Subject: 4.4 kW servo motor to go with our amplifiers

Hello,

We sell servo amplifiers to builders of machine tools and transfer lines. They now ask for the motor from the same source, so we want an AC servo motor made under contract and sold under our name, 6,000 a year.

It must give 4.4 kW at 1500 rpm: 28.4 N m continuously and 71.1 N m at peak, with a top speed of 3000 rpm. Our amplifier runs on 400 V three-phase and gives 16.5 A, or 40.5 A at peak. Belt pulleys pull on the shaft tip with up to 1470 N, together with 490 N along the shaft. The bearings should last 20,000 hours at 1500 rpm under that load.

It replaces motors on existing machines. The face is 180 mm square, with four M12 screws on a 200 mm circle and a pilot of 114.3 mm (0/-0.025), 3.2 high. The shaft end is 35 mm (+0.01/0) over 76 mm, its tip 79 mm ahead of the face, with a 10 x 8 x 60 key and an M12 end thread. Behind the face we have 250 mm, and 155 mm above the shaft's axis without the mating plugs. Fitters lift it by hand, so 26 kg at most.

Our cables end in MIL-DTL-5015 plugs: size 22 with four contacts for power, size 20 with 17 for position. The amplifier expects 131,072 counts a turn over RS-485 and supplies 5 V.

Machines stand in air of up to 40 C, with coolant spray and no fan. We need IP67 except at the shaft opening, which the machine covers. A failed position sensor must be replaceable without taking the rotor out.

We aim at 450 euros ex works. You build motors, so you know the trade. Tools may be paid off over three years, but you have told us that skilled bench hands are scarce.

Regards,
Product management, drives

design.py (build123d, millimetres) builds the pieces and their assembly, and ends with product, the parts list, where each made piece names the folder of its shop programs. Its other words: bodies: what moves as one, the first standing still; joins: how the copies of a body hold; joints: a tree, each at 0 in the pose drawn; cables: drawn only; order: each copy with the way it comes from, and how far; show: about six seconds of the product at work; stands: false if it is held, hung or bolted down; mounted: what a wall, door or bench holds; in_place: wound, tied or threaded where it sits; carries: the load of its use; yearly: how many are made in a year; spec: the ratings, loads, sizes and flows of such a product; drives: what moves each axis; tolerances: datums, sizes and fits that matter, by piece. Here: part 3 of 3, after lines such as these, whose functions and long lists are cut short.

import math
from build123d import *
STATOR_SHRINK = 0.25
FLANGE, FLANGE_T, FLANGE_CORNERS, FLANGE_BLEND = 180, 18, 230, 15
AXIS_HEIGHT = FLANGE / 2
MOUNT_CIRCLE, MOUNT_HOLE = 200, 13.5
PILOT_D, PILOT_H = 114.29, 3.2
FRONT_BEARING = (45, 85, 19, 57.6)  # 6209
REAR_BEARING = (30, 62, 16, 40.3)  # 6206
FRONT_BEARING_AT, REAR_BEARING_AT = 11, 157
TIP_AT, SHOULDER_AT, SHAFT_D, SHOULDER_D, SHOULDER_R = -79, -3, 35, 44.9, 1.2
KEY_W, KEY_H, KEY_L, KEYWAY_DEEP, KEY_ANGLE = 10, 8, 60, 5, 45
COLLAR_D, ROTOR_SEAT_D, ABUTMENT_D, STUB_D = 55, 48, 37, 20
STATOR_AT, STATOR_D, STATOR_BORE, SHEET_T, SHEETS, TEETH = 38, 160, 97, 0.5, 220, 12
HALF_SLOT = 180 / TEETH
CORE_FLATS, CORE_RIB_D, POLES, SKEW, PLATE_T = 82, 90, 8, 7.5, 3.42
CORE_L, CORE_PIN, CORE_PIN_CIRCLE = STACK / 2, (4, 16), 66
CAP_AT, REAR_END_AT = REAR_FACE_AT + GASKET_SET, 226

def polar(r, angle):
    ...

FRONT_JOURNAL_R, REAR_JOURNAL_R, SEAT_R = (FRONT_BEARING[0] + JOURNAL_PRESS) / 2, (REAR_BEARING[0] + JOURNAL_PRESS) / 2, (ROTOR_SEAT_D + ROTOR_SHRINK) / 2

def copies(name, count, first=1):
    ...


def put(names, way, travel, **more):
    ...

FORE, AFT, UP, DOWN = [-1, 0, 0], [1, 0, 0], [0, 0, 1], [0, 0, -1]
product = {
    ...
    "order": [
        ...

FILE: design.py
        # The encoder seats at any angle: the motor is spun, and the angle from its back EMF to the index is written to the encoder's memory, also after a swap
        put("@encoder", AFT, 20), put("Centre screw-1", AFT, 35), put(copies("Post screw", 2), AFT, 40), put("Harness plug-1", AFT, 10),
        put("@cover", AFT, 45), put(copies("Cover screw", 4), AFT, 60),
        put("Rating plate-1", UP, 10), put("Voltage label-1", [0, -1, 0], 10), put("Key-1", [0, *polar(1, 90 + KEY_ANGLE)], 15),
    ],
    "show": [{"move": {"shaft": 90}, "seconds": 0.6}, {"move": {"shaft": 180}, "seconds": 0.6}, {"move": {"shaft": 1260}, "seconds": 2.4, "steady": True}, {"move": {"shaft": 0}, "seconds": 2.4}],
    "tolerances": {
        "Stator lamination": {"features": [{"at": [*polar((STATOR_D + STATOR_SHRINK) / 2, HALF_SLOT), SHEET_T / 2], "size": [-0.06, 0.06]}]},
        "Rotor core": {"features": [{"at": [ROTOR_SEAT_D / 2, 0, CORE_L / 2], "size": "H7"}]},
        "Balance plate": {"features": [{"at": [ROTOR_SEAT_D / 2, 0, PLATE_T / 2], "size": "H7"}]},
        "Shaft": {"features": [{"at": [FRONT_JOURNAL_R, 0, FRONT_BEARING_AT + FRONT_BEARING[2] / 2], "size": [-0.008, 0.003]},
                               {"at": [REAR_JOURNAL_R, 0, REAR_BEARING_AT + REAR_BEARING[2] / 2], "size": [-0.008, 0.001]},
                               {"at": [SHAFT_D / 2, 0, TIP_AT / 2], "size": [0, 0.01]}]},
        "Front bracket": {"features": [{"at": [PILOT_D / 2, 0, -PILOT_H / 2], "size": [-0.015, 0.01]}]},
    },
    "carries": [{"on": ["Shaft-1"], "newtons": 1470}],
    "stands": False,
    "mounted": ["Front bracket-1"],
    "spec": {
        "size": [REAR_END_AT - TIP_AT, FLANGE, AXIS_HEIGHT + 140], "grams": 23000, "volts": 400, "watts": 4400,
        "ip": 67,  # but for the shaft opening, which the driven machine covers
        "mates": [["Front bracket-1", f"PCD {MOUNT_CIRCLE}"], ["Shaft-1", "M12"]],
        "loads": [{"on": "Shaft-1", "newtons": 490, "way": AFT, "at": [TIP_AT, 0, AXIS_HEIGHT]}, {"joint": "shaft", "newton_metres": 71.1}],
    },
}
